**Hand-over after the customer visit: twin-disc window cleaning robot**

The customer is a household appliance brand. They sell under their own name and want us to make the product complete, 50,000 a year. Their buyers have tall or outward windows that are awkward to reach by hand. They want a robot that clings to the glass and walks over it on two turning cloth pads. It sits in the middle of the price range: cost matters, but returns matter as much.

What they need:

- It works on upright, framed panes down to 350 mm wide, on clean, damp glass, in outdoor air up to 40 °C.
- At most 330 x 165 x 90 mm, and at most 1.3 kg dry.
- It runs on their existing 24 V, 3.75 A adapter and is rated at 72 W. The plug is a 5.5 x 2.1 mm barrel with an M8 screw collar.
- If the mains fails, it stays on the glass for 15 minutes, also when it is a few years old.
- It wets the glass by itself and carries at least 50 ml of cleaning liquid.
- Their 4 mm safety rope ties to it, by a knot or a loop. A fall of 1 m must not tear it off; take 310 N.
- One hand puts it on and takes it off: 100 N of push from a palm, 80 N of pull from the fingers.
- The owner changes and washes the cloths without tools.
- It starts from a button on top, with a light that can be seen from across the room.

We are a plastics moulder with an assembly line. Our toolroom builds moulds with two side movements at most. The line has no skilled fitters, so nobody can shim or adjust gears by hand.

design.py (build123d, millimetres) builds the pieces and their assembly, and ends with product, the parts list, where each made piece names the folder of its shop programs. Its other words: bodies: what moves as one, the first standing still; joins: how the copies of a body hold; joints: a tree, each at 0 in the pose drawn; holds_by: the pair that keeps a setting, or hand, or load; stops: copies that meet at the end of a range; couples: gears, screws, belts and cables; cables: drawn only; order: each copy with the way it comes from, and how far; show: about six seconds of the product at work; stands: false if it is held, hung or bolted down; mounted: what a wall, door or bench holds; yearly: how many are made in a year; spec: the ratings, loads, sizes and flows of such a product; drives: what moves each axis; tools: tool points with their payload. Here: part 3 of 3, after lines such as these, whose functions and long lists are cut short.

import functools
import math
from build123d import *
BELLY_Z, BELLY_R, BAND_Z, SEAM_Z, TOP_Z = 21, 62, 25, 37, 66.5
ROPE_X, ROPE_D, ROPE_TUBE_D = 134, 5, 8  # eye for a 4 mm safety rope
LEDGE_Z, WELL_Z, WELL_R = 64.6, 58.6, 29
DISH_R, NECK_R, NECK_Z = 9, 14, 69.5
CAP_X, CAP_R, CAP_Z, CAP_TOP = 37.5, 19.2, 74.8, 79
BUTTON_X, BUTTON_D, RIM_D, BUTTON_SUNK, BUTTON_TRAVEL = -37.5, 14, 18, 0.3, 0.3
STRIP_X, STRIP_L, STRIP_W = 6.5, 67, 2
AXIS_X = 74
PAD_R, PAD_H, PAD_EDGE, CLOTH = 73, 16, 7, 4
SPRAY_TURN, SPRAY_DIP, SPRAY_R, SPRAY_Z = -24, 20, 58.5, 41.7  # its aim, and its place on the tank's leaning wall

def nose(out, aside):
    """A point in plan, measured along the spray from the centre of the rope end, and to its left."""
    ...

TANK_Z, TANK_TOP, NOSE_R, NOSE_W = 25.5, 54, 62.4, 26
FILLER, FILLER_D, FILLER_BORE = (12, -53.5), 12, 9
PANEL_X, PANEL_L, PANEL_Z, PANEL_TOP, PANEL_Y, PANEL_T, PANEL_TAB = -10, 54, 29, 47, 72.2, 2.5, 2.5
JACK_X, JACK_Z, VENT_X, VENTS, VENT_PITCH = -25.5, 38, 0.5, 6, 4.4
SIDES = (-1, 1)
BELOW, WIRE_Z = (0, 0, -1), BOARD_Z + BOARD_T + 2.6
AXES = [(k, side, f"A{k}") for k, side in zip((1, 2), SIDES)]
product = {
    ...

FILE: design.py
    "show": [
        {"move": {"button": BUTTON_TRAVEL}, "seconds": 0.3},
        {"move": {"button": 0, "fan": 720}, "seconds": 0.5},
        {"move": {"A1": 35, "A2": 360, "fan": 2160}, "seconds": 1.1},
        {"move": {"A1": -35, "A2": -360, "fan": 4320}, "seconds": 2},
        {"move": {"A1": 20, "A2": 180, "fan": 6120}, "seconds": 1.5},
        {"move": {"A1": 0, "A2": 0, "fan": 6840}, "seconds": 0.6},
    ],
    "spec": {
        "grams": 1050,
        "size": [294, 146, 79],
        "volts": 24,
        "watts": 72,
        "loads": [
            {"on": "Handle stem-1", "newtons": 80, "way": [0, 0, 1], "at": [0, 0, NECK_Z]},  # fingers under the flare pull against the suction
            {"on": "Handle cap-1", "newtons": 100, "way": list(BELOW), "at": [STRIP_X, 6, CAP_TOP]},  # a palm presses it onto the glass
            {"on": "Chassis-1", "newtons": 310, "way": [1, 0, 0], "at": [ROPE_X + ROPE_D / 2, 0, SEAM_Z - 1]},  # a fall of 1 m into the safety rope's loop
            {"on": "Shell-1", "newtons": 310, "way": [1, 0, 0], "at": [ROPE_X + ROPE_TUBE_D / 2 + 0.3, 0, WELL_Z + 3]},  # the same on a knotted rope, which leans the tube on the shell
            *[{"joint": axis, "newton_metres": 2} for _, _, axis in AXES],
        ],
        "flows": [
            *[{"of": "air", "bar": 0.03, "in": [side * AXIS_X, 30, CLOTH + 2], "out": [VENT_X + VENT_PITCH / 2, PANEL_Y - 1, JACK_Z], "bore": 2} for side in SIDES],
            {"of": "water", "bar": 0.01, "in": [*FILLER, TANK_Z + 6], "out": [*nose(SPRAY_R, 0), SPRAY_Z + 2], "bore": 1},
        ],
    },
}
